Hello,

We build and run rock courses for visitor parks, and hire out small radio-controlled crawlers on them. We need a new rock crawler chassis, complete with drive, suspension, steering and radio gear. It runs without a body shell, because visitors like to see it work. We expect to take 20 a year.

The vehicle has to fit our carrying cases: at most 350 mm long, 190 mm wide and 125 mm high, and no more than 1 kg ready to run. It must take our stock tyres, 94 mm in diameter and 36 mm wide with a 51 mm bead seat, and the wheels must fit the usual 12 mm hexagon. Power is our 7.4 V, 850 mAh pack, 52 x 28 x 14 mm. Course rules allow 12 W of drive power. The transmitters are two-channel, 2.4 GHz.

On the course it should:

- climb a 30 degree rock slope, and stand still there when the driver lets go of the throttle or the signal is lost;
- keep all four wheels on the ground with one of them on a 60 mm rock;
- have 50 mm of clearance under its belly, standing at ride height;
- turn round in a space 1.5 m across;
- reach 0.7 m/s flat out but not more than 1 m/s, so that children can walk with it;
- run for 20 minutes on a pack.

The courses are dry, with sand and a lot of dust. The vehicles roll over often, and landing upside down must not crush the motor or the radio gear. Wheels also get jammed in cracks with the throttle held open, and that must not break the drive.

Our attendants do repairs at the course with screwdrivers and hex keys. They must be able to change a wheel shaft without a press.

Please send us your proposal.

The designer's answer:

**What the rocks ask for**

I take the mass as 0.9 kg, an estimate, so the weight is 8.8 N. Three cases size the parts:

- Climbing at 30 degrees: 8.8 N x sin 30 x 47 mm = 0.21 N m at the wheels.
- A jammed wheel: one wheel takes the whole stall torque.
- Landing on one wheel, taken as five times the weight: 44 N. The wheel stands 68 mm out and the shocks 22.5 mm, leaning 32 degrees. One shock is pushed with 44 x 90.5 / 45 / cos 32 = 104 N and the other pulled with 52 N.

**Keeping four wheels down**

1. *Solid axles.* Independent arms would have to fit between tyres only 100 mm apart, and the belly would sink as the wheels rise. A solid axle carries its housing up with the wheels.

2. *Wheelbase 216 mm, track 136 mm.* The length limit allows a 256 mm wheelbase, but at the same steering lock that turns in 1.37 m instead of 1.2 m.

3. *Four links per axle.* The lower links are 85 mm long and nearly parallel. The upper ones, 78 mm, converge on a tower and hold the axle sideways, so no cross rod is needed. Stock nylon rod ends on flanged 5 mm balls tilt 28 degrees.

4. *Soft springs, short stroke.* A 60 mm rock under one wheel twists the axles by asin(60/136) = 26 degrees against each other. The shocks' 14 mm stroke gives at least 21 degrees at each axle (14 / cos 32 = 16.5 mm over 45 mm), 42 in all. At 0.2 N/mm the springs resist full twist with about 50 N mm. An axle with its wheels weighs about 3.2 N, which at 68 mm gives 220 N mm, so its own weight keeps the low wheel down.

5. *Oil-filled shocks.* A drilled brass piston damps them. At full bump the foot meets the guide bush, so the 2 mm rod is spared the landing. The foot's 2 mm screw, held at one end only, isn't; its bending has still to be worked out.

**From 16,000 rpm to walking pace**

6. *One motor in the middle.* A motor on each axle would split the 12 W, and half would be lost whenever one axle hangs free. One 370-size motor drives both axles through shafts. The price is a motor axis 99 mm above the ground.

7. *Ratio 92.8:1.* A tyre rolls 0.295 m per turn, so 0.7 to 1 m/s needs a ratio between 79 and 112. Bevels of 13:38 leave 31.7:1 for the gearbox. Two spur stages would need gears of about 68 teeth, 35 mm across. Three stages (14:40, 12:40, 12:40) use one gear of 20.7 mm three times.

8. *Locked axles.* An open differential stops driving when one wheel lifts. A solid spool doesn't, but it scrubs the tyres in turns.

9. *Strength at stall.* The motor's 28 mN m x 31.7 x 0.85 gives 0.76 N m at the gearbox output and 2.2 N m at the wheels, over ten times what the slope needs.
   - Last spur mesh: 0.76 N m / 10 mm = 76 N on 3 mm wide steel teeth, or 76 / (3 x 0.5 x 0.3) = 170 MPa at the root; the steel yields above 600 MPa.
   - Wheel's cross pin: 2.2 N m / 5 mm = 440 N, or 140 MPa in a hardened 2 mm pin.
   - Bevel pinion: 0.76 N m / 3.3 mm = 230 N, overhung, or about 420 MPa at the hardened roots. Its head bearing takes about 380 N against a static rating of about 480 N. That is little margin: a full pack (8.4 V) makes it 430 N, and the rotor's blow as a wheel jams comes on top. That must be worked out before release and may take a larger bearing.

10. *Driveshafts.* Two pin-and-barrel joints and a slider with 5.5 mm of plunge each way follow the axle. The axle pinion tilts up 15 degrees, which leaves its joint nearly straight at ride height.

**Steering past the links**

11. *Servo on the front axle.* On the frame, it would steer the wheels each time the axle moved. Its 0.3 N m through a 16 mm horn and a 19 mm arm gives 0.36 N m at the kingpins. Dragging the front tyres round their kingpins, 20 mm inboard, takes 4.4 N x 20 mm = 0.09 N m at a friction of 1.

12. *Lock 25 degrees.* The inner tyre swings toward the lower link, and at full twist I estimate 1.5 mm between them. Heels on the knuckles stop the lock there.

**Frame and rollover**

13. *Two plates.* Side plates of 1.5 mm aluminium stand 55 mm apart, tied by the gear case and two spacers. Their top edge is at 112 mm and the motor's top at 111.2 mm. Controller and receiver are taped inside the top bar.

14. *A guard on top.* Between bare plates a pointed rock could reach the motor and the radio gear, and flat ground would press on one motor lead, which bows about 0.3 mm above the top edge. A 3 mm nylon guard stands on the plates on 2 mm rims and is screwed to the spacers; unlike aluminium, it lets the radio through. If 40 mm of its length bears, 31 mm without the slots, a rock that hits its middle with 44 N bends it by 44 x 55^3 / (48 x 1700 x 70) = 1.3 mm, and the lead lies 1.7 mm below. Slots air the motor, and a screwdriver's tip reaches the controller's switch through an opening of 12 x 9 mm.

**How the pieces are made**

At 20 vehicles a year no mould pays.

- Gear case and cover, guard, axle housings and covers, knuckles, rims: sintered PA12. Bearing seats are reamed, since the printed surface can't hold a press fit; the axle covers' half seats, which only clamp, stay as printed.
- Side plates and motor plate: laser-cut aluminium. The motor plate's seats are reamed.
- Link rods, spacers, shock bodies and caps, wheel hexes and wheel centres: turned aluminium, with milling where needed.
- Shafts, spools, cups and joints: turned 42CrMo4, bought heat-treated. The layshafts, with their pinions, are 16MnCr5.
- Spur gears (42CrMo4) and motor pinion (brass): turned and hobbed.
- Small parts of shocks and kingpins: turned brass, stainless steel and acetal. Springs: coiled music wire. Cap gaskets and tyre inserts: cut from rubber sheet and foam.
- Bought: motor, servo, radio gear, pack, bevel sets, bearings, tyres, rod ends, shock feet, pivot balls, pins and screws.

**Leads**

Two pack leads run along a rear upper link to the speed controller, and two go on to the motor. Three-core leads serve the receiver and, along a front upper link, the servo. Cable ties on the rod ends leave slack for the axles.

**Order of assembly**

1. Press gears and bearings on the shafts, and put both layshafts into the motor plate together.
2. Close the gearbox round the output shaft, motor and pinion, and add the driveshafts.
3. Fit the radio gear and the side plates.
4. Build the axles: pinion, then the spool, which drops into half seats, then shafts (at the front with their joints and knuckles), screw pins and cover. Add servo and steering rods, or the pack.
5. With frame and axle in a jig, slide the pinion into its drive cup and tighten the set screw. Bolt in the links, then add shocks, spacer and wheels.
6. Tie the leads to the upper links, and screw the guard to the spacers.

For service, the axle cover opens with a screwdriver, and a screw pin releases each wheel shaft. At the front the steering rods and the knuckle come off first, and shaft and stub are changed as one set.

**Check against the brief**

- Size: met, 310 x 172 x 117 mm of 350 x 190 x 125 mm.
- Mass: 0.9 kg by estimate, without the brake; to be weighed.
- Tyres (94 x 36 mm, bead seat 51 mm), 12 mm hexagon, pack (tray 53 x 29 mm), two channels and 7.4 V: met.
- 12 W: open. The motor is rated at 12 W and gives at most 28 mN m x 1676 rad/s / 4 = 11.7 W, but 15 W from a full pack, and draws more. Do your rules count its rating? If not, the controller must limit it.
- Climbing 30 degrees: met on torque. Shaft torque leans the soft-sprung frame, by an estimated 15 degrees on a 15 degree slope. At 30 degrees it may reach the shocks' stops; to be tested, with stiffer springs if it does.
- Standing on the slope: missed. The controller brakes by shorting the motor, which only resists while it turns. Without friction the vehicle would creep at 2.2/28 of full speed, about 7 cm/s. The motor needs a second shaft end, clear of the gearbox grease, with a sprung friction brake that always drags with at least 9.8 N x sin 30 x 47 mm / 92.8 = 2.5 mN m, enough for the permitted 1 kg. Full speed then falls to 0.85 x 25.5/28 = 0.77 m/s, where the brake turns 2.5 mN m x 1530 rad/s = 3.8 W into heat. Its pad, spring and cooling have still to be worked out and tested. For a lost signal, the receiver's failsafe must be set to zero throttle.
- 60 mm rock: met by calculation, 42 degrees of twist for the 26 needed.
- Belly clearance: met, 57.6 mm for the 50 mm asked, at ride height. It shrinks as the springs close, and the kingpin screws stand only 27 mm above the ground.
- Turning: 1.2 m by geometry; to be tested, since locked axles run wide. The 25 degree lock is modest for a crawler.
- Speed: 0.85 m/s unloaded, 0.77 m/s with the brake (0.96 and 0.89 m/s from a full pack); to be tested, since the drag of tyres and gears still comes off that.
- Running time: 31 minutes at a steady 12 W from the pack; to be tested.
- Dust: shielded bearings and closed, greased gear cases; the joints of the driveshafts and front wheels are open. To be tested; joints that wear need boots, and bearings rubber seals.
- Rollover: missed at the switch, otherwise to be tested. Flat ground meets the guard, which passes the load to the plates. A rock point less than 9 mm thick can still reach the controller through the switch's opening, which therefore needs a shutter.
- Jammed wheel: missed. Gears and pins hold the steady stall torque by calculation, without the rotor's blow, but each drive cup hangs on one set screw, which takes 0.76 N m / 0.95 mm = 800 N on its flat. A screw pin through cup and shaft must replace each set screw (0.76 N m / 4 mm = 190 N). How to drill the hardened pinion shafts, and how the pinned cups keep the shafts in place between their bearings, has still to be worked out. A stalled motor turns 7.4 V x 7 A = 52 W into heat, and a driver who holds the throttle open would burn it out. So the speed controller is set to cut the motor off when it keeps drawing more than 4 A, well above the 1.6 A of 12 W; after how long is to be found by test.
- Wheel shaft without a press: to be tested. A rear shaft draws its outer bearing out of a light press seat in the nylon.
- Screwdrivers and hex keys only: missed. The wheel nuts need a 7 mm spanner and the small locknuts a 4 mm one. Doing without them means new fixings on wheels, links and steering: may your attendants carry these two spanners?

The model that follows has neither the brake, nor the screw pins in the drive cups, nor the switch's shutter, nor these new fixings yet, and brake, screw pins, shutter, the open sums for the pinions' head bearings and the shocks' foot screws, and your answers on the spanners and the 12 W hold up its release.

design.py (build123d, millimetres) builds the pieces and their assembly, and ends with product, the parts list, where each made piece names the folder of its shop programs. Its other words: bodies: what moves as one, the first standing still; joins: how the copies of a body hold; joints: a tree, each at 0 in the pose drawn; stops: copies that meet at the end of a range; loops: pins that close a linkage; couples: gears, screws, belts and cables; rolls: how it runs on the floor; springs: their two ends; cables: drawn only; order: each copy with the way it comes from, and how far; show: about six seconds of the product at work; along: threaded on before the wire is fixed; yearly: how many are made in a year; spec: the ratings, loads, sizes and flows of such a product; drives: what moves each axis. Part 1 of 3:

FILE: design.py
"""Radio-controlled rock crawler: twin-plate chassis, centre gearbox, two locked axles on four links each."""

from collections import defaultdict
from functools import cache
from math import acos, atan, atan2, cos, degrees, hypot, pi, radians, sin, sqrt, tan

from build123d import *


# ---- Vehicle: the front is at -x
WHEELBASE, TRACK, TYRE_D, TYRE_W = 216, 136, 94, 36  # track and tyre width
HUB_Z, WHEEL_Y = TYRE_D / 2, TRACK / 2

# ---- Side plates and spacers
PLATE_T, PLATE_GAP, PLATE_CORNER = 1.5, 55, 0.8
PLATE_Y = PLATE_GAP / 2
BAR_L, BAR_H, TOP_Z, FOOT_Z = 169, 11, 112, 60
DROP_W, FOOT_W = 81, 27
WINDOW_TOP_W, WINDOW_LOW_W, WINDOW_H = 57, 39, 15
SHOCK_TOP, UPPER_PIVOT, LOWER_PIVOT = (74, 106.5), (21.5, 80.5), (12, 65.5)  # x, z
CENTRE_SCREWS = [(x, z) for x in (-3.5, 3.5) for z in (65.5, 77.5)]
M2_CLEAR, M25_CLEAR, M3_CLEAR = 2.2, 2.7, 3.2
SPACER_D = 5
GUARD_X, GUARD_T, GUARD_RIM, GUARD_CORNER, TONGUE_W, GUARD_GRIP = (-66, 32), 3, 2, 3, 10, 2  # it covers motor, leads and radio gear
GUARD_SLOTS, GUARD_SLOT, SWITCH_GATE = (-28, -18, -8), (3, 18), (12, 9)

# ---- Links: stock rod ends on flanged 5 mm pivot balls, which tilt 28 degrees; M2 screws, M2.5 studs
BALL_D, BALL_L, BALL_NECK, BALL_BORE, BALL_FLANGE_D, BALL_FLANGE_T = 5, 6, 2.8, 2.05, 4.9, 0.3
EYE_D, EYE_W, EYE_PLAY, END_L, END_D, ROD_D = 7.6, 2.4, 0.1, 21, 5, 4.5
STUD_D, STUD_L, STUD_IN_ROD, STUD_PILOT = 2.5, 12, 5, 1.9
LOWER_LINK, LOWER_DROP, LOWER_Y = 85, 22, 22.5
UPPER_LINK, UPPER_DROP, TOWER_T = 78, 7.5, 2.6
LINK_Y, UPPER_Y = PLATE_Y - BALL_L / 2, (TOWER_T + BALL_L) / 2

# ---- Shocks: stations are measured down from the top eye
SHOCK_L, SHOCK_LEAN, SHOCK_Y, FOOT_Y = 57, 32, 19, 22.5
BUMP, DROOP = 10.5, 3.5  # at rest a quarter of the stroke is sag
TOP_BALL_D, TOP_NECK, TOP_BORE, TOP_INBOARD, TOP_EYE_D, TOP_EYE_W = 5.5, 4, 3.1, 3, 8.4, 3
SOCKET_D, SOCKET_FLANGE, SOCKET_PLAY, SOCKET_ENTRY = 7, 0.5, 0.2, 5.25
CAP_D, CAP_FROM, CAP_TO, CAP_FLOOR = 12, 4.5, 12, 6
BODY_D, BODY_PITCH, BODY_BORE, PERCH_T, GUIDE_L = 9, 0.5, 6.5, 2.5, 1.5  # bore and thread
GASKET_D, GASKET_T, GASKET_SET = 8.3, 1, 0.8
SEAL_CORD, SEAL_D, SEAL_ROOM, BUSH_FLANGE = 1, 3.75, 1.4, 0.6  # one soft silicone ring, squeezed an eighth, drags about 0.3 N
SHOCK_ROD_D, SHOCK_ROD_L, PISTON_T, PISTON_HOLE, PISTON_HOLE_R = 2, 31, 3, 1.1, 2.1
FOOT_L, FOOT_SEAT, ROD_IN_FOOT, FOOT_THREAD = 10, 8.5, 4, 4.6
FOOT_SKEW = 25  # the foot's screw is turned about the shock, so that a straight driver passes the steering fork
SPRING_D, SPRING_WIRE, SPRING_COILS, SPRING_FREE, SPRING_GUIDE = 11.8, 0.75, 12, 38, 10  # 0.2 N/mm: 0.8 N carries the frame at rest, 0.1 N seats the spring at full droop
BODY_FROM, BODY_TO = CAP_FLOOR + GASKET_SET, SHOCK_L - BUMP - FOOT_L - BUSH_FLANGE
ROD_TOP = SHOCK_L - FOOT_L + ROD_IN_FOOT - SHOCK_ROD_L
SEAL_WALL = ROD_TOP + PISTON_T + DROOP
BUSH_L = BODY_TO - SEAL_WALL - 1 - SEAL_ROOM
SPRING_L = SHOCK_L - FOOT_SEAT - CAP_TO - PERCH_T
SPACER_L = 2 * (SHOCK_Y - TOP_INBOARD)

# ---- Flanged ball bearings: bore, outside, width, flange, flange width, inner ring
MF63, MF84, MF104 = (3, 6, 2.5, 7.2, 0.6, 4), (4, 8, 3, 9.2, 0.6, 5.2), (4, 10, 4, 11.6, 0.8, 5.6)
F624, MF115, MF117 = (4, 13, 5, 15, 1, 6), (5, 11, 4, 12.6, 0.8, 6.4), (7, 11, 3, 12.2, 0.6, 8.1)
END_FLOAT, SHIM_T = 0.3, 0.3  # end room at the bearings of printed housings; shims of 0.1 to 0.5 set the bevel gears

# ---- Motor, 370 size, and gearbox; places are y, z
MOTOR, MOTOR_X, MOTOR_D, MOTOR_L = (9, 99), -1, 24.4, 31
MOTOR_PILOT, MOTOR_HOLES, MOTOR_SHAFT, MOTOR_SCREW_L, MOTOR_THREAD = 6.4, 17, 2, 6, 3.5
PILOT_SEAT, MOTOR_SHAFT_L, MOTOR_FLAT = 6.47, 10.5, 0.25  # the reamed seat centres the motor, and so sets the first mesh
PINION_HUB_D, PINION_HUB_L, PINION_SCREW_D = 6, 4, 2
MODULE, SHIFT, BACKLASH, PRESSURE_ANGLE = 0.5, 0.3, 0.04, 20
MOTOR_TEETH, PINION_TEETH, GEAR_TEETH = 14, 12, 40
GEAR_W, GEAR_BORE, GEAR_SEAT, GEAR_GAP, LAND, COLLAR_D = 3, 4.5, 4.53, 0.6, 0.3, 4.9
OUTPUT, LAY2_ANGLE, OUTPUT_END = (0, 70), 122, 18.5
MOTOR_PLATE_T, CASE_END, LOBE_R, GEAR_ROOM, HOOD_R = 3, 13, 12.4, 0.5, 6
NOSE, NOSE_TIP_R, NOSE_FROM, NOSE_TO = (-7, 84), 7, -3.5, -12.5
COVER_BOSS_D, COVER_BOSS_TO = 9, 17
WING_W, WING_T, WING_TOP, OUTPUT_BOSS_D = 12, 7, 81, 11.6  # the wings leave room for a spanner at the lower links' nuts
BEAM_FROM, BEAM_HALF = -7, 17
CASE_SCREWS, CASE_DOWELS, BOSS_R = [(-16.5, 91.5), (14, 72), (-12.5, 63)], [(-13.5, 68.5), (9, 80.5)], 2.7
COVER_X = MOTOR_X + MOTOR_PLATE_T
GEAR1_X = COVER_X + MF63[4] + LAND
GEAR2_X = GEAR1_X + GEAR_W + GEAR_GAP
GEAR3_X = MOTOR_X - 1 - GEAR_W
LAY_REAR, LAY_FRONT = GEAR2_X + GEAR_W + 2 * LAND, GEAR3_X - 2 * LAND  # the layshafts' shoulders
COVER_FLOOR, CASE_FLOOR = LAY_REAR + END_FLOAT + MF63[4], LAY_FRONT - MF63[4]

# ---- Universal joints and driveshafts, greased at pins, barrels and slides
JOINT_BALL, JOINT_NECK, JOINT_SLOT, JOINT_SLOT_TO, BARREL_D, BARREL_L, PIN_D = 7.5, 4, 2.2, 2.6, 4, 6.2, 2
CUP_D, CUP_BORE, CUP_RIM, CUP_DEPTH, CUP_BACK, CUP_SCREW, FLAT = 10, 7.6, 2.4, 4, 9.2, 6.4, 0.4
SET_SCREW_D, SET_SCREW_L = 2.5, 3
SLEEVE_D, SLEEVE_L, SLEEVE_BORE, SLEEVE_DEPTH, PLUNGE, PLUNGE_W = 6, 37, 4, 20, 5.5, 2.1  # pushed together, a driveshaft comes off its journals
SLIDER_L, SLIDER_PIN = 28.5, 25.5
RUNNING, SLIDING, PRESSED = 0.03, 0.01, -0.02  # on reamed holes

# ---- Axles, in their own frame: x toward the gearbox, the origin on the wheels' axis
BEVEL_MODULE, RING_TEETH, BEVEL_TEETH, BEVEL_FACE, PINION_TILT = 0.6, 38, 13, 3.6, 15
RING_BACK, RING_WEB, RING_SCREW_R, RING_SCREWS = 6.4, 2.6, 6.2, 3
SPOOL_D, SPOOL_HALF, SPOOL_PIN, SPOOL_FLANGE_D, SPOOL_FLANGE_T = 8, 13.2, 10.4, 17, 1.6
SCREW_PIN_D, SCREW_PIN_L, SCREW_PIN_THREAD = 3, 10, 3.5
PINION_BEARING, PINION_POCKET, SNOUT_END, SNOUT_D, SNOUT_ROOT_D = 12.8, 5.5, 26, 13.6, 19
BOWL_R, BOWL_WALL, BOWL_FLAT, TUBE_D, SADDLE_D, COVER_LAP, COVER_PLAY = 12.6, 1.7, 7.5, 14.6, 17.6, 2, 0.25
LID_SCREWS, LID_FLANGE_W, LID_FLANGE_H, LID_FLANGE_T = [(y, w) for y in (-10.8, 10.8) for w in (-13.6, 13.6)], 28, 32.6, 2.5
LUG_R, CHEEK_T, LUG_T, FORK_PLAY, FORK_LEAD, DECK_Z, DECK_T = 3.2, 2.5, 6, 0.2, 0.5, 19.8, 3
SHAFT_FROM, REAR_SHAFT_D, FRONT_SHAFT_D = 4, 6, 8
BOWL_HALF, SPOOL_TIP = SPOOL_HALF + MF117[4], SPOOL_HALF + MF117[2]
OPENING_HALF = SPOOL_TIP + END_FLOAT
SADDLE_TO = OPENING_HALF + COVER_LAP

# ---- Steering
KINGPIN_Y, LOCK, SERVO_THROW = 48, 25, [-32, 28]  # the radio's end points lie just inside the knuckles' stops; there the tyres clear links and plates at full twist
JAW_Z, JAW_T, JAW_W, JAW_BACK, EAR_FROM, EAR_R, EAR_PLAY = 14.25, 3, 8.4, 41, 6.6, 3.6, 0.25
KINGPIN_D, KINGPIN_L, KINGPIN_HEAD, SPIGOT_D, SPIGOT_L = 4.5, 3.5, 0.5, 3.5, 2.5
KNUCKLE_D, KNUCKLE_WEB, ARM_L, ARM_T, CUP_SHOULDER = 15.6, 6.4, 19, 4, 5.5
HEEL_R, HEEL_T, HEEL_LEVER = 1.5, 2.5, 5.5
SERVO_L, SERVO_T, SERVO_H, SERVO_TAB, SERVO_TAB_T, SERVO_HOLES, SERVO_OFFSET = 30, 12, 26, 19.5, 2, 36, 7.5
HORN_L, HORN_T, HORN_X, SPLINE_D, DRAG_LINK = 16, 2.5, 28, 5, 56

# ---- Wheels, in their own frame: z outward from the middle of the tyre
HEX_AF, HEX_CORNERS, HEX_FROM, HEX_TO, HEX_PIN, AXLE_TIP = 12, 13.4, -2.9, 2.5, -0.3, 11  # 12 mm wheel hex, M4 nut
CENTRE_D, CENTRE_FACE, DISH_R, DISH_Z, HUB_R, HUB_Z_FACE, HUB_FLOOR, HUB_BACK = 36, 15, 16, 13.5, 8.5, 6.5, 4.5, -1.5
NUT_WELL_D, HUB_STEP, DISH_MOUTH_R, DISH_CHAMFER = 11, 5.3, 16.3, 0.3
WINDOWS, WINDOW_IN, WINDOW_OUT, WINDOW_WIDTHS, WINDOW_CORNER = 6, 10.2, 15.4, (7.5, 11), 2
FLANGE_D, FLANGE_Z, FLANGE_T, RIM_SCREWS, RIM_SCREW_R = 44.6, 8, 1.5, 3, 20.3
BEAD_D, RIM_WALL, RIM_HALF, RIM_LIP_D, RIM_LIP_T, RIM_FACE = 51, 1.5, 15.4, 53, 1.4, 14  # bead seat of a 2 inch tyre
TREAD_PITCHES, TREAD_CLOCK, LUG_H, TYRE_WALL = 14, 3, 2.3, 1.9
FOAM_D, FOAM_BORE, FOAM_W = 84, 49.5, 22

# ---- Pack and radio gear: length, width, height
PACK, CONTROLLER, RECEIVER, TAPE_T = (52, 28, 14), (26, 12, 8), (22, 12, 8), 1
CONTROLLER_X, RECEIVER_X, RADIO_Z, STRAP_W, STRAP_T, TRAY_LIP = -17, -51, 105.5, 10, 1, 3
RADIO_PLUG, POWER_PLUG, PLUG_OUT, CHANNELS, POWER_PLUG_X = (7.8, 2.6, 10), (8, 4, 9), 4, (-5, 5), 9.5
TRAY_PLAY, TRAY_WALL, LEAD_D, CORE_D = 0.6, 1.4, 1.5, 0.9
TIE_W, TIE_T, TIE_HEAD, TIE_AT, LEAD_BESIDE = 2.5, 0.8, 3, 18, 3.3


def toward(start, angle, distance):
    return start[0] + distance * cos(radians(angle)), start[1] + distance * sin(radians(angle))


def bearing_of(start, end):
    return degrees(atan2(end[1] - start[1], end[0] - start[0]))


def square_to(axis, way):
    """The direction nearest to way that is square to this unit axis."""
    return (way - axis * way.dot(axis)).normalized()


def meeting(a, from_a, b, from_b):
    """The point at these distances from a and from b, to the left of the line from a to b."""
    span = hypot(b[0] - a[0], b[1] - a[1])
    return toward(a, bearing_of(a, b) + degrees(acos((from_a**2 + span**2 - from_b**2) / (2 * from_a * span))), from_a)


# ---- Places worked out from the sizes
LAY2 = toward(OUTPUT, LAY2_ANGLE, MODULE * (PINION_TEETH + GEAR_TEETH) / 2)
LAY1 = meeting(LAY2, MODULE * (PINION_TEETH + GEAR_TEETH) / 2, MOTOR, MODULE * (MOTOR_TEETH + GEAR_TEETH) / 2)
MOTOR_CLOCK = bearing_of(LAY1, MOTOR) + 90
MOTOR_SCREWS = [toward(MOTOR, MOTOR_CLOCK, way * MOTOR_HOLES / 2) for way in (1, -1)]
LOWER_EYE = (WHEELBASE / 2 - LOWER_PIVOT[0] - sqrt(LOWER_LINK**2 - LOWER_DROP**2 - (LINK_Y - LOWER_Y) ** 2), LOWER_PIVOT[1] - LOWER_DROP - HUB_Z)
UPPER_EYE = (WHEELBASE / 2 - UPPER_PIVOT[0] - sqrt(UPPER_LINK**2 - UPPER_DROP**2 - (LINK_Y - UPPER_Y) ** 2), UPPER_PIVOT[1] - UPPER_DROP - HUB_Z)
SHOCK_EYE = toward((WHEELBASE / 2 - SHOCK_TOP[0], SHOCK_TOP[1] - HUB_Z), -90 - SHOCK_LEAN, sqrt(SHOCK_L**2 - (FOOT_Y - SHOCK_Y) ** 2))
ARM_BALL_Z = (ARM_T + BALL_L) / 2
SERVO_Z = DECK_Z + SERVO_T / 2
HORN_BALL_X = -HORN_X + BALL_L / 2
HORN_Y = sqrt(DRAG_LINK**2 - (HORN_BALL_X + ARM_L) ** 2 - (SERVO_Z - HORN_L - ARM_BALL_Z) ** 2) - KINGPIN_Y
SERVO_Y = HORN_Y - SERVO_OFFSET
WHEEL_BEARING = WHEEL_Y + HEX_FROM - END_FLOAT
STUB_SHOULDER, REAR_SHOULDER = KINGPIN_Y + CUP_SHOULDER, WHEEL_BEARING - MF115[2] - END_FLOAT
REAR_TUBE_END = WHEEL_BEARING - MF115[4]
PINION_PLANE = Plane((0, 0, 0), x_dir=(0, 1, 0), z_dir=(cos(radians(PINION_TILT)), 0, sin(radians(PINION_TILT))))
PINION_JOINT, OUTPUT_JOINT = SNOUT_END + MF104[4] + CUP_BACK, CASE_END + MF84[4] + CUP_BACK
GEARBOX_RATIO = GEAR_TEETH**3 / (MOTOR_TEETH * PINION_TEETH**2)  # 31.7, and 92.8 with the axles
MOTOR_RPM, MOTOR_STALL, SERVO_STALL, EFFICIENCY = 16000, 0.028, 0.3, 0.85
STALL_TORQUE = MOTOR_STALL * GEARBOX_RATIO * EFFICIENCY

X, Y, Z = Vector(1, 0, 0), Vector(0, 1, 0), Vector(0, 0, 1)
STANDING = (Align.CENTER, Align.CENTER, Align.MIN)
CUT = Mode.SUBTRACT


# ---------------------------------------------------------------- Features that many pieces use
def peg(d, start, end, mode=Mode.ADD):
    """A cylinder, or a hole, from one point to another."""
    way = Vector(end) - Vector(start)
    with Locations(Plane(start, z_dir=way)):
        Cylinder(d / 2, way.length, align=STANDING, mode=mode)


def block(xs, ys, zs, mode=Mode.ADD):
    with Locations((sum(xs) / 2, sum(ys) / 2, sum(zs) / 2)):
        Box(abs(xs[1] - xs[0]), abs(ys[1] - ys[0]), abs(zs[1] - zs[0]), mode=mode)


def seat(d, start, end, lead=0.3, fit=PRESSED):
    """A reamed hole with a lead-in at its mouth."""
    d += fit
    peg(d, start, end, CUT)
    with Locations(Plane(start, z_dir=Vector(end) - Vector(start))):
        Cone(d / 2 + lead, d / 2, lead, align=STANDING, mode=CUT)


def drilled(d, start, way, depth):
    """A blind hole that ends in the drill's point."""
    with Locations(Plane(start, z_dir=way)):
        Cylinder(d / 2, depth, align=STANDING, mode=CUT)
        with Locations((0, 0, depth)):
            Cone(d / 2, 0, 0.3 * d, align=STANDING, mode=CUT)


def tapped(d, pitch, start, way, depth):
    """A blind thread, drilled three pitches deeper than it is tapped."""
    drilled(round(d - pitch, 2), start, way, depth + 3 * pitch)
    peg(d, start, Vector(start) + Vector(way).normalized() * depth, CUT)


def section(points, plane=Plane.XZ):
    """A closed outline through (r, z); a third number is the radius of an arc that ends there, positive when it bulges outward."""
    with BuildSketch(plane) as outline:
        with BuildLine():
            for a, b in zip(points, points[1:] + points[:1]):
                RadiusArc(a[:2], b[:2], -b[2]) if len(b) > 2 else Line(a[:2], b)
        make_face()
    return outline.sketch


def turned(outside, inside=None):
    """The half section of a turned piece; both contours are listed with z rising."""
    return section(outside + (inside[::-1] if inside else [(0, outside[-1][1]), (0, outside[0][1])]))


def steps(start, *lands, lead=0.2):
    """The contour of a stepped shaft from its (diameter, end) lands, with both ends chamfered."""
    points = []
    for d, end in lands:
        points += [(d / 2, start), (d / 2, end)]
        start = end
    (r0, z0), (r1, z1) = points[0], points[-1]
    return [(r0 - lead, z0), (r0, z0 + lead), *points[1:-1], (r1, z1 - lead), (r1 - lead, z1)]


def bore(d, start, end):
    return [(d / 2, start), (d / 2, end)]


def ball_contour(d, neck, below, above):
    junction = sqrt(d**2 - neck**2) / 2
    return [(neck / 2, -below), (neck / 2, -junction), (neck / 2, junction, d / 2), (neck / 2, above)]


def belt(plane, *circles):
    """The outline that a belt round these (centre, radius) circles takes."""
    with BuildSketch(plane) as outline:
        touching = []
        for a, ra in circles:
            with Locations(a):
                Circle(ra)
            for b, rb in circles:
                span = hypot(b[0] - a[0], b[1] - a[1])
                if span > abs(ra - rb):
                    turn = bearing_of(a, b) - degrees(acos((ra - rb) / span))
                    if all((c[0] - a[0]) * cos(radians(turn)) + (c[1] - a[1]) * sin(radians(turn)) + rc <= ra + 1e-6 for c, rc in circles):
                        touching.append((turn % 360, toward(a, turn, ra), toward(b, turn, rb)))
        Polygon(*[p for _, *ends in sorted(touching) for p in ends], align=None)
    return outline.sketch


def flank(teeth, module, shift):
    """One involute flank as (radius, angle from the tooth's middle), from root to tip."""
    pitch, alpha = module * teeth / 2, radians(PRESSURE_ANGLE)
    base, root, tip = pitch * cos(alpha), pitch + module * (shift - 1.25), pitch + module * (shift + 1)
    half = (module * (pi / 2 + 2 * shift * tan(alpha)) - BACKLASH) / (2 * pitch) + tan(alpha) - alpha
    start = max(base, root)
    points = [(r, degrees(half - tan(acos(base / r)) + acos(base / r))) for r in (start, (start + tip) / 2, tip)]
    return [(root, points[0][1])] * (root < base) + points


def spur_outline(teeth, shift, z):
    with BuildSketch(Plane.XY.offset(z)) as outline:
        with BuildLine():
            side = flank(teeth, MODULE, shift)
            for middle in (k * 360 / teeth for k in range(teeth)):
                rising, falling = ([toward((0, 0), middle + way * angle, r) for r, angle in side] for way in (-1, 1))
                for points in (rising, falling):
                    ThreePointArc(*points[-3:])
                    if len(points) > 3:
                        Line(*points[:2])
                Line(rising[-1], falling[-1])
                Line(falling[0], toward((0, 0), middle + 360 / teeth - side[0][1], side[0][0]))
        make_face()
    return outline.sketch


def tip_d(teeth, shift):
    return MODULE * (teeth + 2 + 2 * shift)


def across(x):
    """A sketch plane across the vehicle, in y and z."""
    return Plane.YZ.offset(x)


def along(y):
    """A sketch plane along the vehicle, in x and z; it faces -y."""
    return Plane.XZ.offset(-y)


# ---------------------------------------------------------------- Chassis
BAR_Z = TOP_Z - BAR_H
PLATE_HALF = [(FOOT_W / 2, FOOT_Z), (DROP_W / 2, BAR_Z), (BAR_L / 2, BAR_Z), (BAR_L / 2, TOP_Z)]
WINDOW_HALF = [(WINDOW_LOW_W / 2, BAR_Z - WINDOW_H), (WINDOW_TOP_W / 2, BAR_Z)]
PLATE_HOLES = [((way * x, z), d) for (x, z), d in ((SHOCK_TOP, M3_CLEAR), (UPPER_PIVOT, M2_CLEAR), (LOWER_PIVOT, M2_CLEAR)) for way in (-1, 1)]
PLATE_HOLES += [(at, M25_CLEAR) for at in CENTRE_SCREWS]


def both_halves(half):
    return half + [(-x, z) for x, z in half[::-1]]


@cache
def make_side_plate():
    with BuildPart() as plate:
        with BuildSketch() as flat:
            Polygon(*both_halves(PLATE_HALF), align=None)
            Polygon(*both_halves(WINDOW_HALF), align=None, mode=CUT)
            fillet(flat.vertices(), PLATE_CORNER)
            for at, d in PLATE_HOLES:
                with Locations(at):
                    Circle(d / 2, mode=CUT)
        extrude(amount=PLATE_T)
    return plate.part


SPACER_THREAD = 9


def tapped_bar(d, length, thread, pitch, depth):
    with BuildPart() as bar:
        revolve(turned(steps(0, (d, length))), Axis.Z)
        if length < 3 * depth:
            peg(thread, (0, 0, 0), (0, 0, length), CUT)
        else:
            tapped(thread, pitch, (0, 0, 0), (0, 0, 1), depth)
            tapped(thread, pitch, (0, 0, length), (0, 0, -1), depth)
    return bar.part


@cache
def make_spacer():
    """The guard's screw goes into its middle, along x."""
    with BuildPart() as spacer:
        add(tapped_bar(SPACER_D, SPACER_L, 3, 0.5, SPACER_THREAD))
        peg(2, (-SPACER_D, 0, SPACER_L / 2), (SPACER_D, 0, SPACER_L / 2), CUT)
    return spacer.part


GUARD_Z = TOP_Z + GUARD_RIM
GUARD_TOP, GUARD_SEAT = GUARD_Z + GUARD_T, SHOCK_TOP[1] + SPACER_D / 2 + GUARD_GRIP
SWITCH_Y = TAPE_T - PLATE_Y + 4


@cache
def make_guard():
    """Its rims rest on the side plates' top edges, and its two feet sit astride the spacers."""
    side, (front, back) = PLATE_Y + PLATE_T, GUARD_X
    with BuildPart() as guard:
        with BuildSketch(Plane.XY.offset(GUARD_Z)):
            with Locations(((front + back) / 2, 0)):
                RectangleRounded(back - front, 2 * side, GUARD_CORNER)
            RectangleRounded(2 * SHOCK_TOP[0] + TONGUE_W, TONGUE_W, GUARD_CORNER)
        extrude(amount=GUARD_T)
        for way in (-1, 1):
            block((front + GUARD_CORNER, back - GUARD_CORNER), (way * PLATE_Y, way * side), (TOP_Z, GUARD_TOP))
            x, z = way * SHOCK_TOP[0], SHOCK_TOP[1]
            peg(TONGUE_W - 1, (x, 0, z + 1), (x, 0, GUARD_TOP))
            peg(SPACER_D, (x, -TONGUE_W, z), (x, TONGUE_W, z), CUT)
            peg(M2_CLEAR, (x, 0, z), (x, 0, GUARD_TOP), CUT)
            peg(4.6, (x, 0, GUARD_SEAT), (x, 0, GUARD_TOP), CUT)
        for x in GUARD_SLOTS:
            block((x - GUARD_SLOT[0] / 2, x + GUARD_SLOT[0] / 2), (MOTOR[0] - GUARD_SLOT[1] / 2, MOTOR[0] + GUARD_SLOT[1] / 2), (GUARD_Z, GUARD_TOP), CUT)
        block((CONTROLLER_X - SWITCH_GATE[0] / 2, CONTROLLER_X + SWITCH_GATE[0] / 2), (SWITCH_Y - SWITCH_GATE[1] / 2, SWITCH_Y + SWITCH_GATE[1] / 2), (GUARD_Z, GUARD_TOP), CUT)
    return guard.part


# ---------------------------------------------------------------- Links
ROD_THREAD, END_THREAD = STUD_IN_ROD + 1, STUD_L - STUD_IN_ROD + 1
ROD_LENGTHS = {"Lower link rod": LOWER_LINK - 2 * END_L, "Upper link rod": UPPER_LINK - 2 * END_L, "Tie rod": 2 * (KINGPIN_Y - END_L), "Drag rod": DRAG_LINK - 2 * END_L}
BALL_NECK_TO = BALL_L / 2 - BALL_FLANGE_T
PIVOT_BALL = [*bore(BALL_FLANGE_D, -BALL_L / 2, -BALL_NECK_TO), *ball_contour(BALL_D, BALL_NECK, BALL_NECK_TO, BALL_NECK_TO), *bore(BALL_FLANGE_D, BALL_NECK_TO, BALL_L / 2)]


@cache
def make_link_rod(name):
    return tapped_bar(ROD_D, ROD_LENGTHS[name], STUD_D, 0.45, ROD_THREAD)


@cache
def make_pivot_ball():
    """Its flanges spread the screw's clamp over the nylon lugs."""
    with BuildPart() as ball:
        revolve(turned(PIVOT_BALL, bore(BALL_BORE, -BALL_L / 2, BALL_L / 2)), Axis.Z)
    return ball.part


@cache
def make_rod_end():
    """A flat eye that snaps over its ball, on a round shank along x."""
    with BuildPart() as end:
        extrude(belt(Plane.XY, ((0, 0), EYE_D / 2), ((9, 0), END_D / 2 - 0.5)), EYE_W / 2, both=True)
        revolve(section([(4.5, 0), (END_L, 0), (END_L, END_D / 2 - 0.2), (END_L - 0.2, END_D / 2), (9.5, END_D / 2), (4.5, 1.2)], Plane.XY), Axis.X)
        Sphere((BALL_D + EYE_PLAY) / 2, mode=CUT)
        drilled(STUD_PILOT, (END_L, 0, 0), (-1, 0, 0), END_THREAD)  # the stud forms its own thread
    return end.part


# ---------------------------------------------------------------- Shocks: z runs down the shock from the top eye, the eyes' axes along y
# Filled with 30 weight silicone oil but for 0.15 ml of air, which makes room for the rod's 0.05 ml
SHOCK_BALL = ball_contour(TOP_BALL_D, TOP_NECK, TOP_INBOARD, PLATE_Y - SHOCK_Y)
BODY_CORE, BODY_THREAD = 8.3, (BODY_FROM + 1, CAP_TO - 1.1)
SHOCK_BODY = [(BODY_CORE / 2, BODY_FROM), (BODY_CORE / 2, BODY_THREAD[0]), (BODY_D / 2, BODY_THREAD[0] + 0.35), (BODY_D / 2, BODY_THREAD[1]), (BODY_CORE / 2, BODY_THREAD[1]), (BODY_CORE / 2, CAP_TO),
              *steps(CAP_TO, (SPRING_D, CAP_TO + PERCH_T), (SPRING_GUIDE, CAP_TO + PERCH_T + GUIDE_L), (BODY_D, BODY_TO))]
SHOCK_BORE = [*bore(BODY_BORE, BODY_FROM, SEAL_WALL), *bore(SHOCK_ROD_D + 0.1, SEAL_WALL, SEAL_WALL + 1), *bore(SEAL_D, SEAL_WALL + 1, BODY_TO)]
GUIDE_BUSH = steps(0, (SEAL_D + 0.04, BUSH_L), (BODY_D - 2, BUSH_L + BUSH_FLANGE))
PISTON = steps(0, (BODY_BORE - 0.08, PISTON_T))
SHOCK_ROD = steps(0, (SHOCK_ROD_D, SHOCK_ROD_L))
SHOCK_CAP = [(0, -TOP_EYE_D / 2), (TOP_EYE_D / 2, 0, TOP_EYE_D / 2), (TOP_EYE_D / 2, CAP_FROM), (CAP_D / 2 - 1, CAP_FROM), (CAP_D / 2, CAP_FROM + 1), (CAP_D / 2, CAP_TO)]
CAP_THREAD_TO = CAP_FLOOR + 1.5 * BODY_PITCH
BALL_SOCKET = steps(-TOP_EYE_W / 2 - SOCKET_FLANGE, (SOCKET_D + 1, -TOP_EYE_W / 2), (SOCKET_D + 0.08, TOP_EYE_W / 2), lead=0.1)
SOCKET_R = (TOP_BALL_D + SOCKET_PLAY) / 2
SOCKET_MOUTH = sqrt(SOCKET_R**2 - TOP_EYE_W**2 / 4)
SOCKET_INSIDE = [(SOCKET_MOUTH + 0.3, BALL_SOCKET[0][1]), (SOCKET_MOUTH, -TOP_EYE_W / 2), (SOCKET_ENTRY / 2, sqrt(SOCKET_R**2 - SOCKET_ENTRY**2 / 4), SOCKET_R), (SOCKET_ENTRY / 2, TOP_EYE_W / 2)]


@cache
def make_shock_ball():
    """Its long neck stands the shock off the plate."""
    with BuildPart() as ball:
        revolve(turned(SHOCK_BALL, bore(TOP_BORE, SHOCK_BALL[0][1], SHOCK_BALL[-1][1])), Axis.Z)
    return ball.part


@cache
def make_shock_cap():
    """The eye is a ball end with two flats."""
    with BuildPart() as cap:
        revolve(section(SHOCK_CAP + [(0, CAP_TO)]), Axis.Z)
        for side in (-1, 1):
            block((-CAP_D, CAP_D), (side * TOP_EYE_W / 2, side * CAP_D), (-TOP_EYE_D, CAP_FROM), CUT)
        peg(SOCKET_D, (0, -CAP_D, 0), (0, CAP_D, 0), CUT)
        peg(BODY_D, (0, 0, CAP_TO), (0, 0, CAP_THREAD_TO), CUT)
        peg(BODY_D - BODY_PITCH, (0, 0, CAP_TO), (0, 0, CAP_FLOOR), CUT)
    return cap.part


@cache
def make_ball_socket():
    """Its wide mouth stretches 5% over the shock's ball; pressed into the cap's eye, it can't open again."""
    with BuildPart() as socket:
        revolve(turned(BALL_SOCKET), Axis.Z)
        revolve(section([(0, BALL_SOCKET[0][1]), *SOCKET_INSIDE, (0, TOP_EYE_W / 2)]), Axis.Z, mode=CUT)
    return socket.part


@cache
def make_cap_gasket():
    with BuildPart() as disc:
        Cylinder(GASKET_D / 2, GASKET_T, align=STANDING)
    return disc.part


@cache
def make_shock_body():
    with BuildPart() as body:
        revolve(turned(SHOCK_BODY, SHOCK_BORE), Axis.Z)
    return body.part


@cache
def make_guide_bush():
    """Knurled, and pressed in behind the O-ring."""
    with BuildPart() as bush:
        revolve(turned(GUIDE_BUSH, bore(SHOCK_ROD_D + 0.1, 0, BUSH_L + BUSH_FLANGE)), Axis.Z)
    return bush.part


@cache
def make_piston():
    with BuildPart() as piston:
        revolve(turned(PISTON, bore(SHOCK_ROD_D, 0, PISTON_T)), Axis.Z)
        with PolarLocations(PISTON_HOLE_R, 2):
            Cylinder(PISTON_HOLE / 2, PISTON_T, align=STANDING, mode=CUT)
    return piston.part


@cache
def make_shock_rod():
    with BuildPart() as rod:
        revolve(turned(SHOCK_ROD), Axis.Z)
    return rod.part


@cache
def make_shock_foot():
    """The lower eye, at the origin, with the spring's seat; z runs up the shock."""
    with BuildPart() as foot:
        revolve(turned([(1.3, 3.5), (2.6, 5.5), (SPRING_D / 2, FOOT_SEAT - 1), (SPRING_D / 2, FOOT_SEAT), (SPRING_GUIDE / 2, FOOT_SEAT), (SPRING_GUIDE / 2 - 0.3, FOOT_L)]), Axis.Z)
        extrude(belt(Plane.XZ, ((0, 0), EYE_D / 2), ((0, 6.5), 2.8)), EYE_W / 2, both=True)
        Sphere((BALL_D + EYE_PLAY) / 2, rotation=(90, 0, 0), mode=CUT)
        peg(SHOCK_ROD_D, (0, 0, FOOT_L), (0, 0, FOOT_L - ROD_IN_FOOT - 1), CUT)
    return foot.part


@cache
def make_spring():
    with BuildPart() as spring:
        revolve(turned(bore(SPRING_D, 0, SPRING_L), bore(SPRING_D - 2 * SPRING_WIRE, 0, SPRING_L)), Axis.Z)
    return spring.part


# ---------------------------------------------------------------- Gearbox: the shafts' z is the vehicle's x
# All three meshes are coated with lithium grease before the cover goes on
GEAR_ROOM_D = tip_d(GEAR_TEETH, -SHIFT) + 2 * GEAR_ROOM
PINION_ROOM_D = tip_d(MOTOR_TEETH, SHIFT) + 2 * GEAR_ROOM
CASE_BOSSES = [(at, BOSS_R) for at in CASE_SCREWS + CASE_DOWELS]
PLATE_LOBES = [(MOTOR, MOTOR_D / 2), (LAY1, LOBE_R), (LAY2, LOBE_R), (OUTPUT, LOBE_R)]
MOTOR_PLATE_HOLES = [(LAY2, 8), (OUTPUT, 6), *((at, M25_CLEAR) for at in MOTOR_SCREWS), *((at, M2_CLEAR) for at in CASE_SCREWS[1:] + CASE_SCREWS[:1])]
DOWEL_L, NOSE_HOLE = 10, 4.5
ANVIL_HOLE = 4.5  # through the nose: a tube backs the inner ring while the second layshaft is pressed in; the bearing's shield shuts it
LAY1_TEETH, LAY2_TEETH = (GEAR1_X + GEAR_W, LAY_REAR - LAND), (LAY_FRONT + LAND, GEAR3_X + GEAR_W + LAND)
REAR_JOURNAL = (MF63[0], LAY_REAR + MF63[2])
OUTPUT_SHOULDER = CASE_END + MF84[4] - MF84[2] - END_FLOAT
# The gears' seats are knurled
LAY1_SHAFT = steps(GEAR1_X - LAND - MF63[2], (MF63[0], GEAR1_X - LAND), (MF63[5], GEAR1_X), (GEAR_SEAT, LAY1_TEETH[0]), (tip_d(PINION_TEETH, SHIFT), LAY1_TEETH[1]), (MF63[5], LAY_REAR), REAR_JOURNAL)
LAY2_SHAFT = steps(LAY_FRONT - MF63[2], (MF63[0], LAY_FRONT), (MF63[5], LAY2_TEETH[0]), (tip_d(PINION_TEETH, SHIFT), LAY2_TEETH[1]), (COLLAR_D, GEAR2_X), (GEAR_SEAT, GEAR2_X + GEAR_W), (MF63[5], LAY_REAR), REAR_JOURNAL)
OUTPUT_SHAFT = steps(-OUTPUT_END, (MF84[0], -OUTPUT_SHOULDER), (GEAR_BORE - 0.1, GEAR3_X), (GEAR_SEAT, GEAR3_X + GEAR_W), (COLLAR_D, OUTPUT_SHOULDER), (MF84[0], OUTPUT_END))
FLAT_L = 4.2
MOTOR_PINION_W = GEAR_W + LAND
PINION_HUB = bore(PINION_HUB_D, MOTOR_PINION_W, MOTOR_PINION_W + PINION_HUB_L)
PINION_SCREW = MOTOR_PINION_W + PINION_HUB_L / 2


def case_outline(x, lobes, plane=None):
    """Round lobes over the gears, webbed to the bosses of the screws and dowels."""
    with BuildSketch(plane or across(x)) as outline:
        add(belt(Plane.XY, *lobes))
        add(belt(Plane.XY, (LAY2, LOBE_R - 4), (OUTPUT, LOBE_R - 5), *CASE_BOSSES[1:]))
        add(belt(Plane.XY, (LAY1, LOBE_R - 4), (LAY2, LOBE_R - 4), CASE_BOSSES[0]))
    return outline.sketch


@cache
def make_motor_plate():
    with BuildPart() as plate:
        extrude(case_outline(0, PLATE_LOBES, Plane.XY), MOTOR_PLATE_T)
        for at, d in [*MOTOR_PLATE_HOLES, (LAY1, MF63[1] + PRESSED / 2), *((at, PIN_D + PRESSED) for at in CASE_DOWELS)]:
            peg(d, (*at, 0), (*at, MOTOR_PLATE_T), CUT)
        seat(PILOT_SEAT, (*MOTOR, 0), (*MOTOR, MOTOR_PLATE_T), fit=0)
    return plate.part


@cache
def make_gear_case():
    """The front half of the gearbox, which is also the cross member between the plates."""
    with BuildPart() as case:
        extrude(case_outline(MOTOR_X, PLATE_LOBES[1:]), NOSE_FROM - MOTOR_X)
        with Locations(Plane((NOSE_FROM, *NOSE), z_dir=(-1, 0, 0))):
            Cone(LOBE_R - 0.5, NOSE_TIP_R, NOSE_FROM - NOSE_TO, align=STANDING)
        peg(2 * LOBE_R, (MOTOR_X, *OUTPUT), (CASE_FLOOR - 2, *OUTPUT))
        peg(OUTPUT_BOSS_D, (MOTOR_X, *OUTPUT), (-CASE_END, *OUTPUT))
        peg(2 * BOSS_R, (MOTOR_X, *CASE_SCREWS[0]), (BEAM_FROM, *CASE_SCREWS[0]))
        block((BEAM_FROM, MOTOR_X), (-BEAM_HALF, BEAM_HALF), (FOOT_Z, WING_TOP - 4))
        block((-WING_W / 2, MOTOR_X), (-PLATE_Y, PLATE_Y), (FOOT_Z, WING_TOP - 4))
        for side in (-1, 1):
            with BuildSketch(along(side * (PLATE_Y - WING_T / 2))):
                with Locations((0, (WING_TOP + FOOT_Z) / 2)):
                    RectangleRounded(WING_W, WING_TOP - FOOT_Z, 2)
            extrude(amount=WING_T / 2, both=True)
            for x, z in CENTRE_SCREWS:
                peg(2, (x, side * PLATE_Y, z), (x, side * (PLATE_Y - WING_T - 0.5), z), CUT)
        peg(MOTOR_D + 1, (MOTOR_X, *MOTOR), (NOSE_TO, *MOTOR), CUT)
        peg(GEAR_ROOM_D, (MOTOR_X, *OUTPUT), (CASE_FLOOR, *OUTPUT), CUT)
        peg(PINION_ROOM_D, (MOTOR_X, *LAY2), (CASE_FLOOR, *LAY2), CUT)
        seat(MF63[1], (CASE_FLOOR, *LAY2), (CASE_FLOOR - NOSE_HOLE, *LAY2))
        peg(ANVIL_HOLE, (CASE_FLOOR, *LAY2), (NOSE_TO, *LAY2), CUT)
        seat(MF84[1], (-CASE_END, *OUTPUT), (CASE_FLOOR, *OUTPUT))
        for at in CASE_SCREWS:
            peg(1.6, (MOTOR_X, *at), (NOSE_TO, *at), CUT)
        for at in CASE_DOWELS:
            peg(PIN_D + RUNNING, (MOTOR_X, *at), (NOSE_TO, *at), CUT)
    return case.part


@cache
def make_gear_cover():
    """It slides over the layshafts' rear bearings, which float in their seats."""
    with BuildPart() as cover:
        extrude(case_outline(COVER_X, PLATE_LOBES[1:3]), CASE_END - COVER_X)
        extrude(belt(across(COVER_X), (MOTOR, HOOD_R), (LAY1, HOOD_R)), CASE_END - COVER_X)
        fillet(cover.faces().sort_by(Axis.X)[-1].outer_wire().edges(), 0.6)
        peg(COVER_BOSS_D, (COVER_FLOOR, *LAY1), (COVER_BOSS_TO, *LAY1))
        fillet(cover.faces().sort_by(Axis.X)[-1].edges(), 0.6)
        for at, d in ((LAY1, GEAR_ROOM_D), (LAY2, GEAR_ROOM_D), (MOTOR, PINION_ROOM_D), (OUTPUT, 6.5)):
            peg(d, (COVER_X, *at), (COVER_FLOOR, *at), CUT)
        seat(MF63[1], (COVER_FLOOR, *LAY1), (COVER_FLOOR + NOSE_HOLE, *LAY1), fit=SLIDING)
        seat(MF63[1], (COVER_FLOOR, *LAY2), (CASE_END, *LAY2), fit=SLIDING)
        seat(MF84[1], (CASE_END, *OUTPUT), (COVER_X, *OUTPUT))
        for at in CASE_SCREWS:
            peg(M2_CLEAR + 0.1, (COVER_X, *at), (CASE_END, *at), CUT)
        for at in CASE_DOWELS:
            peg(PIN_D + RUNNING, (COVER_X, *at), (CASE_END, *at), CUT)
    return cover.part


@cache
def make_spur_gear():
    with BuildPart() as gear:
        extrude(spur_outline(GEAR_TEETH, -SHIFT, 0), GEAR_W)
        seat(GEAR_BORE, (0, 0, GEAR_W), (0, 0, 0), 0.2, fit=0)
    return gear.part


@cache
def make_motor_pinion():
    """It slides on after the motor is in its seat; a set screw in its hub bears on the shaft's flat."""
    with BuildPart() as pinion:
        extrude(spur_outline(MOTOR_TEETH, SHIFT, 0), MOTOR_PINION_W)
        revolve(turned(PINION_HUB), Axis.Z)
        seat(MOTOR_SHAFT, (0, 0, 0), (0, 0, MOTOR_PINION_W + PINION_HUB_L), 0.2, RUNNING)
        peg(PINION_SCREW_D, (PINION_HUB_D, 0, PINION_SCREW), (-PINION_HUB_D, 0, PINION_SCREW), CUT)
    return pinion.part


def layshaft(contour, teeth):
    with BuildPart() as shaft:
        revolve(turned(contour), Axis.Z)
        peg(2 * LOBE_R, (0, 0, teeth[0]), (0, 0, teeth[1]), CUT)
        extrude(spur_outline(PINION_TEETH, SHIFT, teeth[0]), teeth[1] - teeth[0])
    return shaft.part


@cache
def make_first_layshaft():
    return layshaft(LAY1_SHAFT, LAY1_TEETH)


@cache
def make_second_layshaft():
    return layshaft(LAY2_SHAFT, LAY2_TEETH)


@cache
def make_output_shaft():
    with BuildPart() as shaft:
        revolve(turned(OUTPUT_SHAFT), Axis.Z)
        for way in (-1, 1):
            block((-3, 3), (FLAT - MF84[0] / 2, -3), (way * OUTPUT_END, way * (OUTPUT_END - FLAT_L)), CUT)
    return shaft.part


# ---------------------------------------------------------------- Universal joints: centre at the origin, the pin along x, the barrel along y
CUP_INSIDE = [(CUP_BORE / 2, -CUP_DEPTH), (CUP_BORE / 2, CUP_RIM - 0.4), (CUP_BORE / 2 + 0.4, CUP_RIM)]
DRIVE_CUP = steps(-CUP_BACK, (MF84[5], 0.4 - CUP_BACK), (CUP_D, CUP_RIM), lead=0.15)
BARREL = steps(-BARREL_L / 2, (BARREL_D - 0.04, BARREL_L / 2))
JOINT_HEAD = [(0, -JOINT_BALL / 2), (JOINT_NECK / 2, sqrt(JOINT_BALL**2 - JOINT_NECK**2) / 2, JOINT_BALL / 2)]
NECK_TO, CUP_WALL = 6, (CUP_D + CUP_BORE) / 4
SLEEVE = [*JOINT_HEAD, (JOINT_NECK / 2, NECK_TO), (SLEEVE_D / 2, NECK_TO + 2), (SLEEVE_D / 2, SLEEVE_L - 0.3), (SLEEVE_D / 2 - 0.3, SLEEVE_L)]
SLIDER = [*JOINT_HEAD, (JOINT_NECK / 2, NECK_TO), ((SLEEVE_BORE - 0.05) / 2, NECK_TO + 0.5), ((SLEEVE_BORE - 0.05) / 2, SLIDER_L - 0.3), (SLEEVE_BORE / 2 - 0.3, SLIDER_L)]
SHAFT_SPAN = hypot(WHEELBASE / 2 - OUTPUT_JOINT - PINION_JOINT * cos(radians(PINION_TILT)), OUTPUT[1] - HUB_Z - PINION_JOINT * sin(radians(PINION_TILT)))
PLUNGE_AT = SHAFT_SPAN - SLIDER_PIN


def cross_hole(d, z):
    peg(d, (-HEX_AF, 0, z), (HEX_AF, 0, z), CUT)


def ball_shaft(contour):
    """A shaft along z whose forked ball takes the barrel."""
    with BuildPart() as shaft:
        revolve(section(contour + [(0, contour[-1][1])]), Axis.Z)
        peg(BARREL_D, (0, -JOINT_BALL, 0), (0, JOINT_BALL, 0), CUT)
        block((-JOINT_BALL, JOINT_BALL), (-JOINT_SLOT / 2, JOINT_SLOT / 2), (-JOINT_BALL, JOINT_SLOT_TO), CUT)
    return shaft.part


@cache
def make_drive_cup():
    with BuildPart() as cup:
        revolve(turned(DRIVE_CUP, [*bore(MF84[0], -CUP_BACK, -CUP_DEPTH), *CUP_INSIDE]), Axis.Z)
        cross_hole(PIN_D + RUNNING, 0)
        peg(SET_SCREW_D, (0, 0, -CUP_SCREW), (0, -CUP_D, -CUP_SCREW), CUT)
    return cup.part


@cache
def make_barrel():
    with BuildPart() as barrel:
        revolve(turned(BARREL), Axis.Z)
        cross_hole(PIN_D + PRESSED, 0)
    return barrel.part


@cache
def make_sleeve():
    with BuildPart() as sleeve:
        add(ball_shaft(SLEEVE))
        drilled(SLEEVE_BORE, (0, 0, SLEEVE_L), (0, 0, -1), SLEEVE_DEPTH)
        with BuildSketch(Plane.XZ):
            with Locations((0, PLUNGE_AT)):
                SlotOverall(2 * PLUNGE + PIN_D, PLUNGE_W, rotation=90)
        extrude(amount=SLEEVE_D, both=True, mode=CUT)
    return sleeve.part


@cache
def make_slider():
    with BuildPart() as slider:
        add(ball_shaft(SLIDER))
        peg(PIN_D + PRESSED, (0, -SLEEVE_D, SLIDER_PIN), (0, SLEEVE_D, SLIDER_PIN), CUT)
    return slider.part


# ---------------------------------------------------------------- Axles
# The bevel gears are packed with lithium grease, and the cover closes on a film of it
SPOOL_END, PINION_SEAT = SPOOL_HALF - SHIM_T, PINION_BEARING + F624[4]
RING_HOLES = [toward((0, 0), k * 360 / RING_SCREWS, RING_SCREW_R) for k in range(RING_SCREWS)]
SPOOL = steps(-SPOOL_TIP, (MF117[0], -SPOOL_END), (SPOOL_D, RING_BACK), (SPOOL_FLANGE_D, RING_BACK + SPOOL_FLANGE_T), (SPOOL_D, SPOOL_END), (MF117[0], SPOOL_TIP), lead=0.3)
SPOOL_BORE, SPOOL_LEAD = MF115[0] + RUNNING, 0.3
FRONT_SHAFT = [*JOINT_HEAD, (JOINT_NECK / 2, NECK_TO), (FRONT_SHAFT_D / 2, NECK_TO + 3), *steps(0, (FRONT_SHAFT_D, KINGPIN_Y - SPOOL_TIP - 1), (MF115[5], KINGPIN_Y - SPOOL_TIP), (MF115[0], KINGPIN_Y - SHAFT_FROM))[2:]]
HEX_SEAT_TO, THREAD_FROM, NUT_CORE = WHEEL_Y + HEX_TO - 0.6, WHEEL_Y + HEX_TO + 0.8, 3.1
WHEEL_END = [(MF115[0], HEX_SEAT_TO), (NUT_CORE, THREAD_FROM), (4, WHEEL_Y + AXLE_TIP)]
REAR_SHAFT = steps(SHAFT_FROM, (MF115[0], SPOOL_TIP), (REAR_SHAFT_D, REAR_SHOULDER), *WHEEL_END, lead=0.45)
STUB = [(r, KINGPIN_Y - z) for r, z in steps(KINGPIN_Y - CUP_RIM, (CUP_D, STUB_SHOULDER - 0.4), (MF115[5], STUB_SHOULDER), *WHEEL_END, lead=0.45)[::-1]]
KINGPIN_BUSH = steps(-SPIGOT_L, (SPIGOT_D, 0), (KINGPIN_D - 0.05, KINGPIN_L), (KINGPIN_D + 1, KINGPIN_L + KINGPIN_HEAD), lead=0.1)
TRAY_X, LID_BOSS = -TRAY_PLAY - PACK[1] / 2, 7.8


def bowl(wall, half):
    """The gear case of an axle, or the room in it, as a half section about y."""
    side = [(BOWL_R + wall, BOWL_FLAT + wall / 2), (MF117[3] / 2 + 0.6 + wall, half), (0, half)]
    return section(side + [(r, -y) for r, y in side[::-1]], Plane.XY)


def lid_flange():
    with BuildSketch(PINION_PLANE) as flange:
        RectangleRounded(LID_FLANGE_W, LID_FLANGE_H, BOSS_R)
    return flange.sketch


def on_pinion_axis(x, y=0, w=0):
    return PINION_PLANE.from_local_coords((y, w, x))


def foot_screw(side):
    """A shock's lower ball, and the way to its screw's head."""
    lean, skew = radians(SHOCK_LEAN), radians(FOOT_SKEW)
    return Vector(SHOCK_EYE[0], side * FOOT_Y, SHOCK_EYE[1]), Vector(sin(skew) * cos(lean), side * cos(skew), -sin(skew) * sin(lean))


def cover_side(half, mode):
    """All that lies on the cover's side of the joint face, this far to either side."""
    with BuildSketch(PINION_PLANE) as face:
        Rectangle(2 * half, 2 * LID_FLANGE_H)
    extrude(face.sketch, -LID_FLANGE_H, mode=mode)


def fork_prong(y, away, t):
    """One side of a lower link's fork: its face lies at y, with a lead-in all round."""
    outline = belt(along(y + away * FORK_LEAD), (LOWER_EYE, LUG_R), ((0, 0), TUBE_D / 2 - 0.6))
    extrude(outline, t - FORK_LEAD, dir=Y * away)
    extrude(outline, FORK_LEAD, dir=Y * -away, taper=45)

def axle_housing(tube_end):
    """What both axles share: bowl, pinion snout, tubes, the upper links' tower and the lugs for lower links and shocks."""
    with BuildPart() as housing:
        revolve(bowl(BOWL_WALL, BOWL_HALF + 1.2), Axis.Y)
        peg(SADDLE_D, (0, -SADDLE_TO, 0), (0, SADDLE_TO, 0))
        peg(SNOUT_ROOT_D, (0, 0, 0), on_pinion_axis(PINION_SEAT + PINION_POCKET))
        with Locations(PINION_PLANE.offset(PINION_SEAT + PINION_POCKET)):
            Cone(SNOUT_ROOT_D / 2, SNOUT_D / 2, SNOUT_END - PINION_SEAT - PINION_POCKET, align=STANDING)
        extrude(lid_flange(), LID_FLANGE_T)
        for y, w in LID_SCREWS:
            peg(2 * BOSS_R - 0.2, on_pinion_axis(0, y, w), on_pinion_axis(LID_BOSS, y, w))
        extrude(belt(Plane.XZ, (UPPER_EYE, LUG_R), ((3, 12), 3), ((13, 8), 3)), TOWER_T / 2, both=True)
        for side in (-1, 1):
            fork_prong(side * (LOWER_Y + BALL_L / 2 + FORK_PLAY), side, CHEEK_T)
            fork_prong(side * (LOWER_Y - BALL_L / 2), -side, LUG_T)
            foot, way = foot_screw(side)
            extrude(belt(Plane(foot - way * (BALL_L + LUG_T) / 2, square_to(way, -Z), way), ((0, 0), LUG_R - 0.4), ((7, 0), 3.5)), LUG_T / 2, both=True)
        cover_side(SADDLE_TO + COVER_PLAY, CUT)
        for side in (-1, 1):
            peg(TUBE_D, (0, side * OPENING_HALF, 0), (0, side * tube_end, 0))
        revolve(bowl(0, BOWL_HALF), Axis.Y, mode=CUT)
        peg(F624[3] + 0.8, (0, 0, 0), on_pinion_axis(PINION_SEAT), CUT)
        seat(F624[1], on_pinion_axis(PINION_SEAT), on_pinion_axis(PINION_SEAT + PINION_POCKET))
        seat(MF104[1], on_pinion_axis(SNOUT_END), (0, 0, 0))
        peg(M2_CLEAR, (UPPER_EYE[0], -TOWER_T, UPPER_EYE[1]), (UPPER_EYE[0], TOWER_T, UPPER_EYE[1]), CUT)
        for y, w in LID_SCREWS:
            peg(1.7, on_pinion_axis(0, y, w), on_pinion_axis(LID_BOSS - 1.5, y, w), CUT)
        for side in (-1, 1):
            seat(MF115[1], (0, side * tube_end, 0), (0, 0, 0))
            peg(M2_CLEAR, (LOWER_EYE[0], side * LOWER_Y, LOWER_EYE[1]), (LOWER_EYE[0], side * (LOWER_Y + BALL_L), LOWER_EYE[1]), CUT)
            peg(1.6, (LOWER_EYE[0], side * LOWER_Y, LOWER_EYE[1]), (LOWER_EYE[0], side * (LOWER_Y - BALL_L / 2 - LUG_T), LOWER_EYE[1]), CUT)
            foot, way = foot_screw(side)
            peg(1.6, foot, foot - way * (BALL_L / 2 + LUG_T + 0.6), CUT)
    return housing.part


def deck_root():
    """The web that joins a deck to the top of the bowl and to the tower."""
    extrude(section([(-3.8, 15), (5, 13), (5, DECK_Z), (-3.8, DECK_Z)]), 7.5, both=True)


@cache
def make_front_housing():
    """With the forks for the knuckles and the servo's deck and posts."""
    with BuildPart() as housing:
        add(axle_housing(JAW_BACK))
        deck_root()
        block((-SERVO_TAB, 0), (-12.5, 12.5), (DECK_Z - DECK_T, DECK_Z))
        block((-SERVO_TAB, 7 - SERVO_TAB), (SERVO_Y - SERVO_HOLES / 2 - 2.8, SERVO_Y + SERVO_HOLES / 2 + 2.8), (DECK_Z - DECK_T, DECK_Z))
        for side in (-1, 1):
            post = SERVO_Y + side * SERVO_HOLES / 2
            block((-SERVO_TAB, 7 - SERVO_TAB), (post - 2.8, post + 2.8), (DECK_Z, SERVO_Z + 3))
            peg(1.7, (-SERVO_TAB, post, SERVO_Z), (7 - SERVO_TAB, post, SERVO_Z), CUT)
            top = JAW_Z + JAW_T
            extrude(belt(along(side * (JAW_BACK - 2.5)), ((0, 0), TUBE_D / 2 + 0.8), ((0, top - JAW_W / 2), JAW_W / 2), ((0, JAW_W / 2 - top), JAW_W / 2)), 2.5, both=True)
            for way in (-1, 1):
                jaw = Plane.XY.offset(way * (JAW_Z + JAW_T / 2))
                extrude(belt(jaw, ((0, side * KINGPIN_Y), JAW_W / 2 - 0.4), ((0, side * (JAW_BACK - 0.5)), JAW_W / 2 + 0.2)), JAW_T / 2, both=True)
                seat(KINGPIN_D, (0, side * KINGPIN_Y, way * top), (0, side * KINGPIN_Y, 0), 0.2, fit=0)
            seat(MF115[1], (0, side * JAW_BACK, 0), (0, side * OPENING_HALF, 0))
    return housing.part


@cache
def make_rear_housing():
    """With long tubes and the pack's tray."""
    with BuildPart() as housing:
        add(axle_housing(REAR_TUBE_END))
        deck_root()
        with BuildSketch(Plane.XY.offset(DECK_Z - DECK_T)):
            with Locations((TRAY_X, 0)):
                RectangleRounded(PACK[1] + 2 * (TRAY_PLAY + TRAY_WALL), PACK[0] + 2 * (TRAY_PLAY + TRAY_WALL), 1.5)
        extrude(amount=DECK_T + TRAY_LIP)
        block((2 * TRAY_X, 0), (-PACK[0] / 2 - TRAY_PLAY, PACK[0] / 2 + TRAY_PLAY), (DECK_Z, DECK_Z + TRAY_LIP), CUT)
        for side in (-1, 1):
            block((TRAY_X - STRAP_W / 2 - 0.3, TRAY_X + STRAP_W / 2 + 0.3), (side * PACK[0] / 2, side * PACK[0]), (DECK_Z - DECK_T, DECK_Z + TRAY_LIP), CUT)
    return housing.part
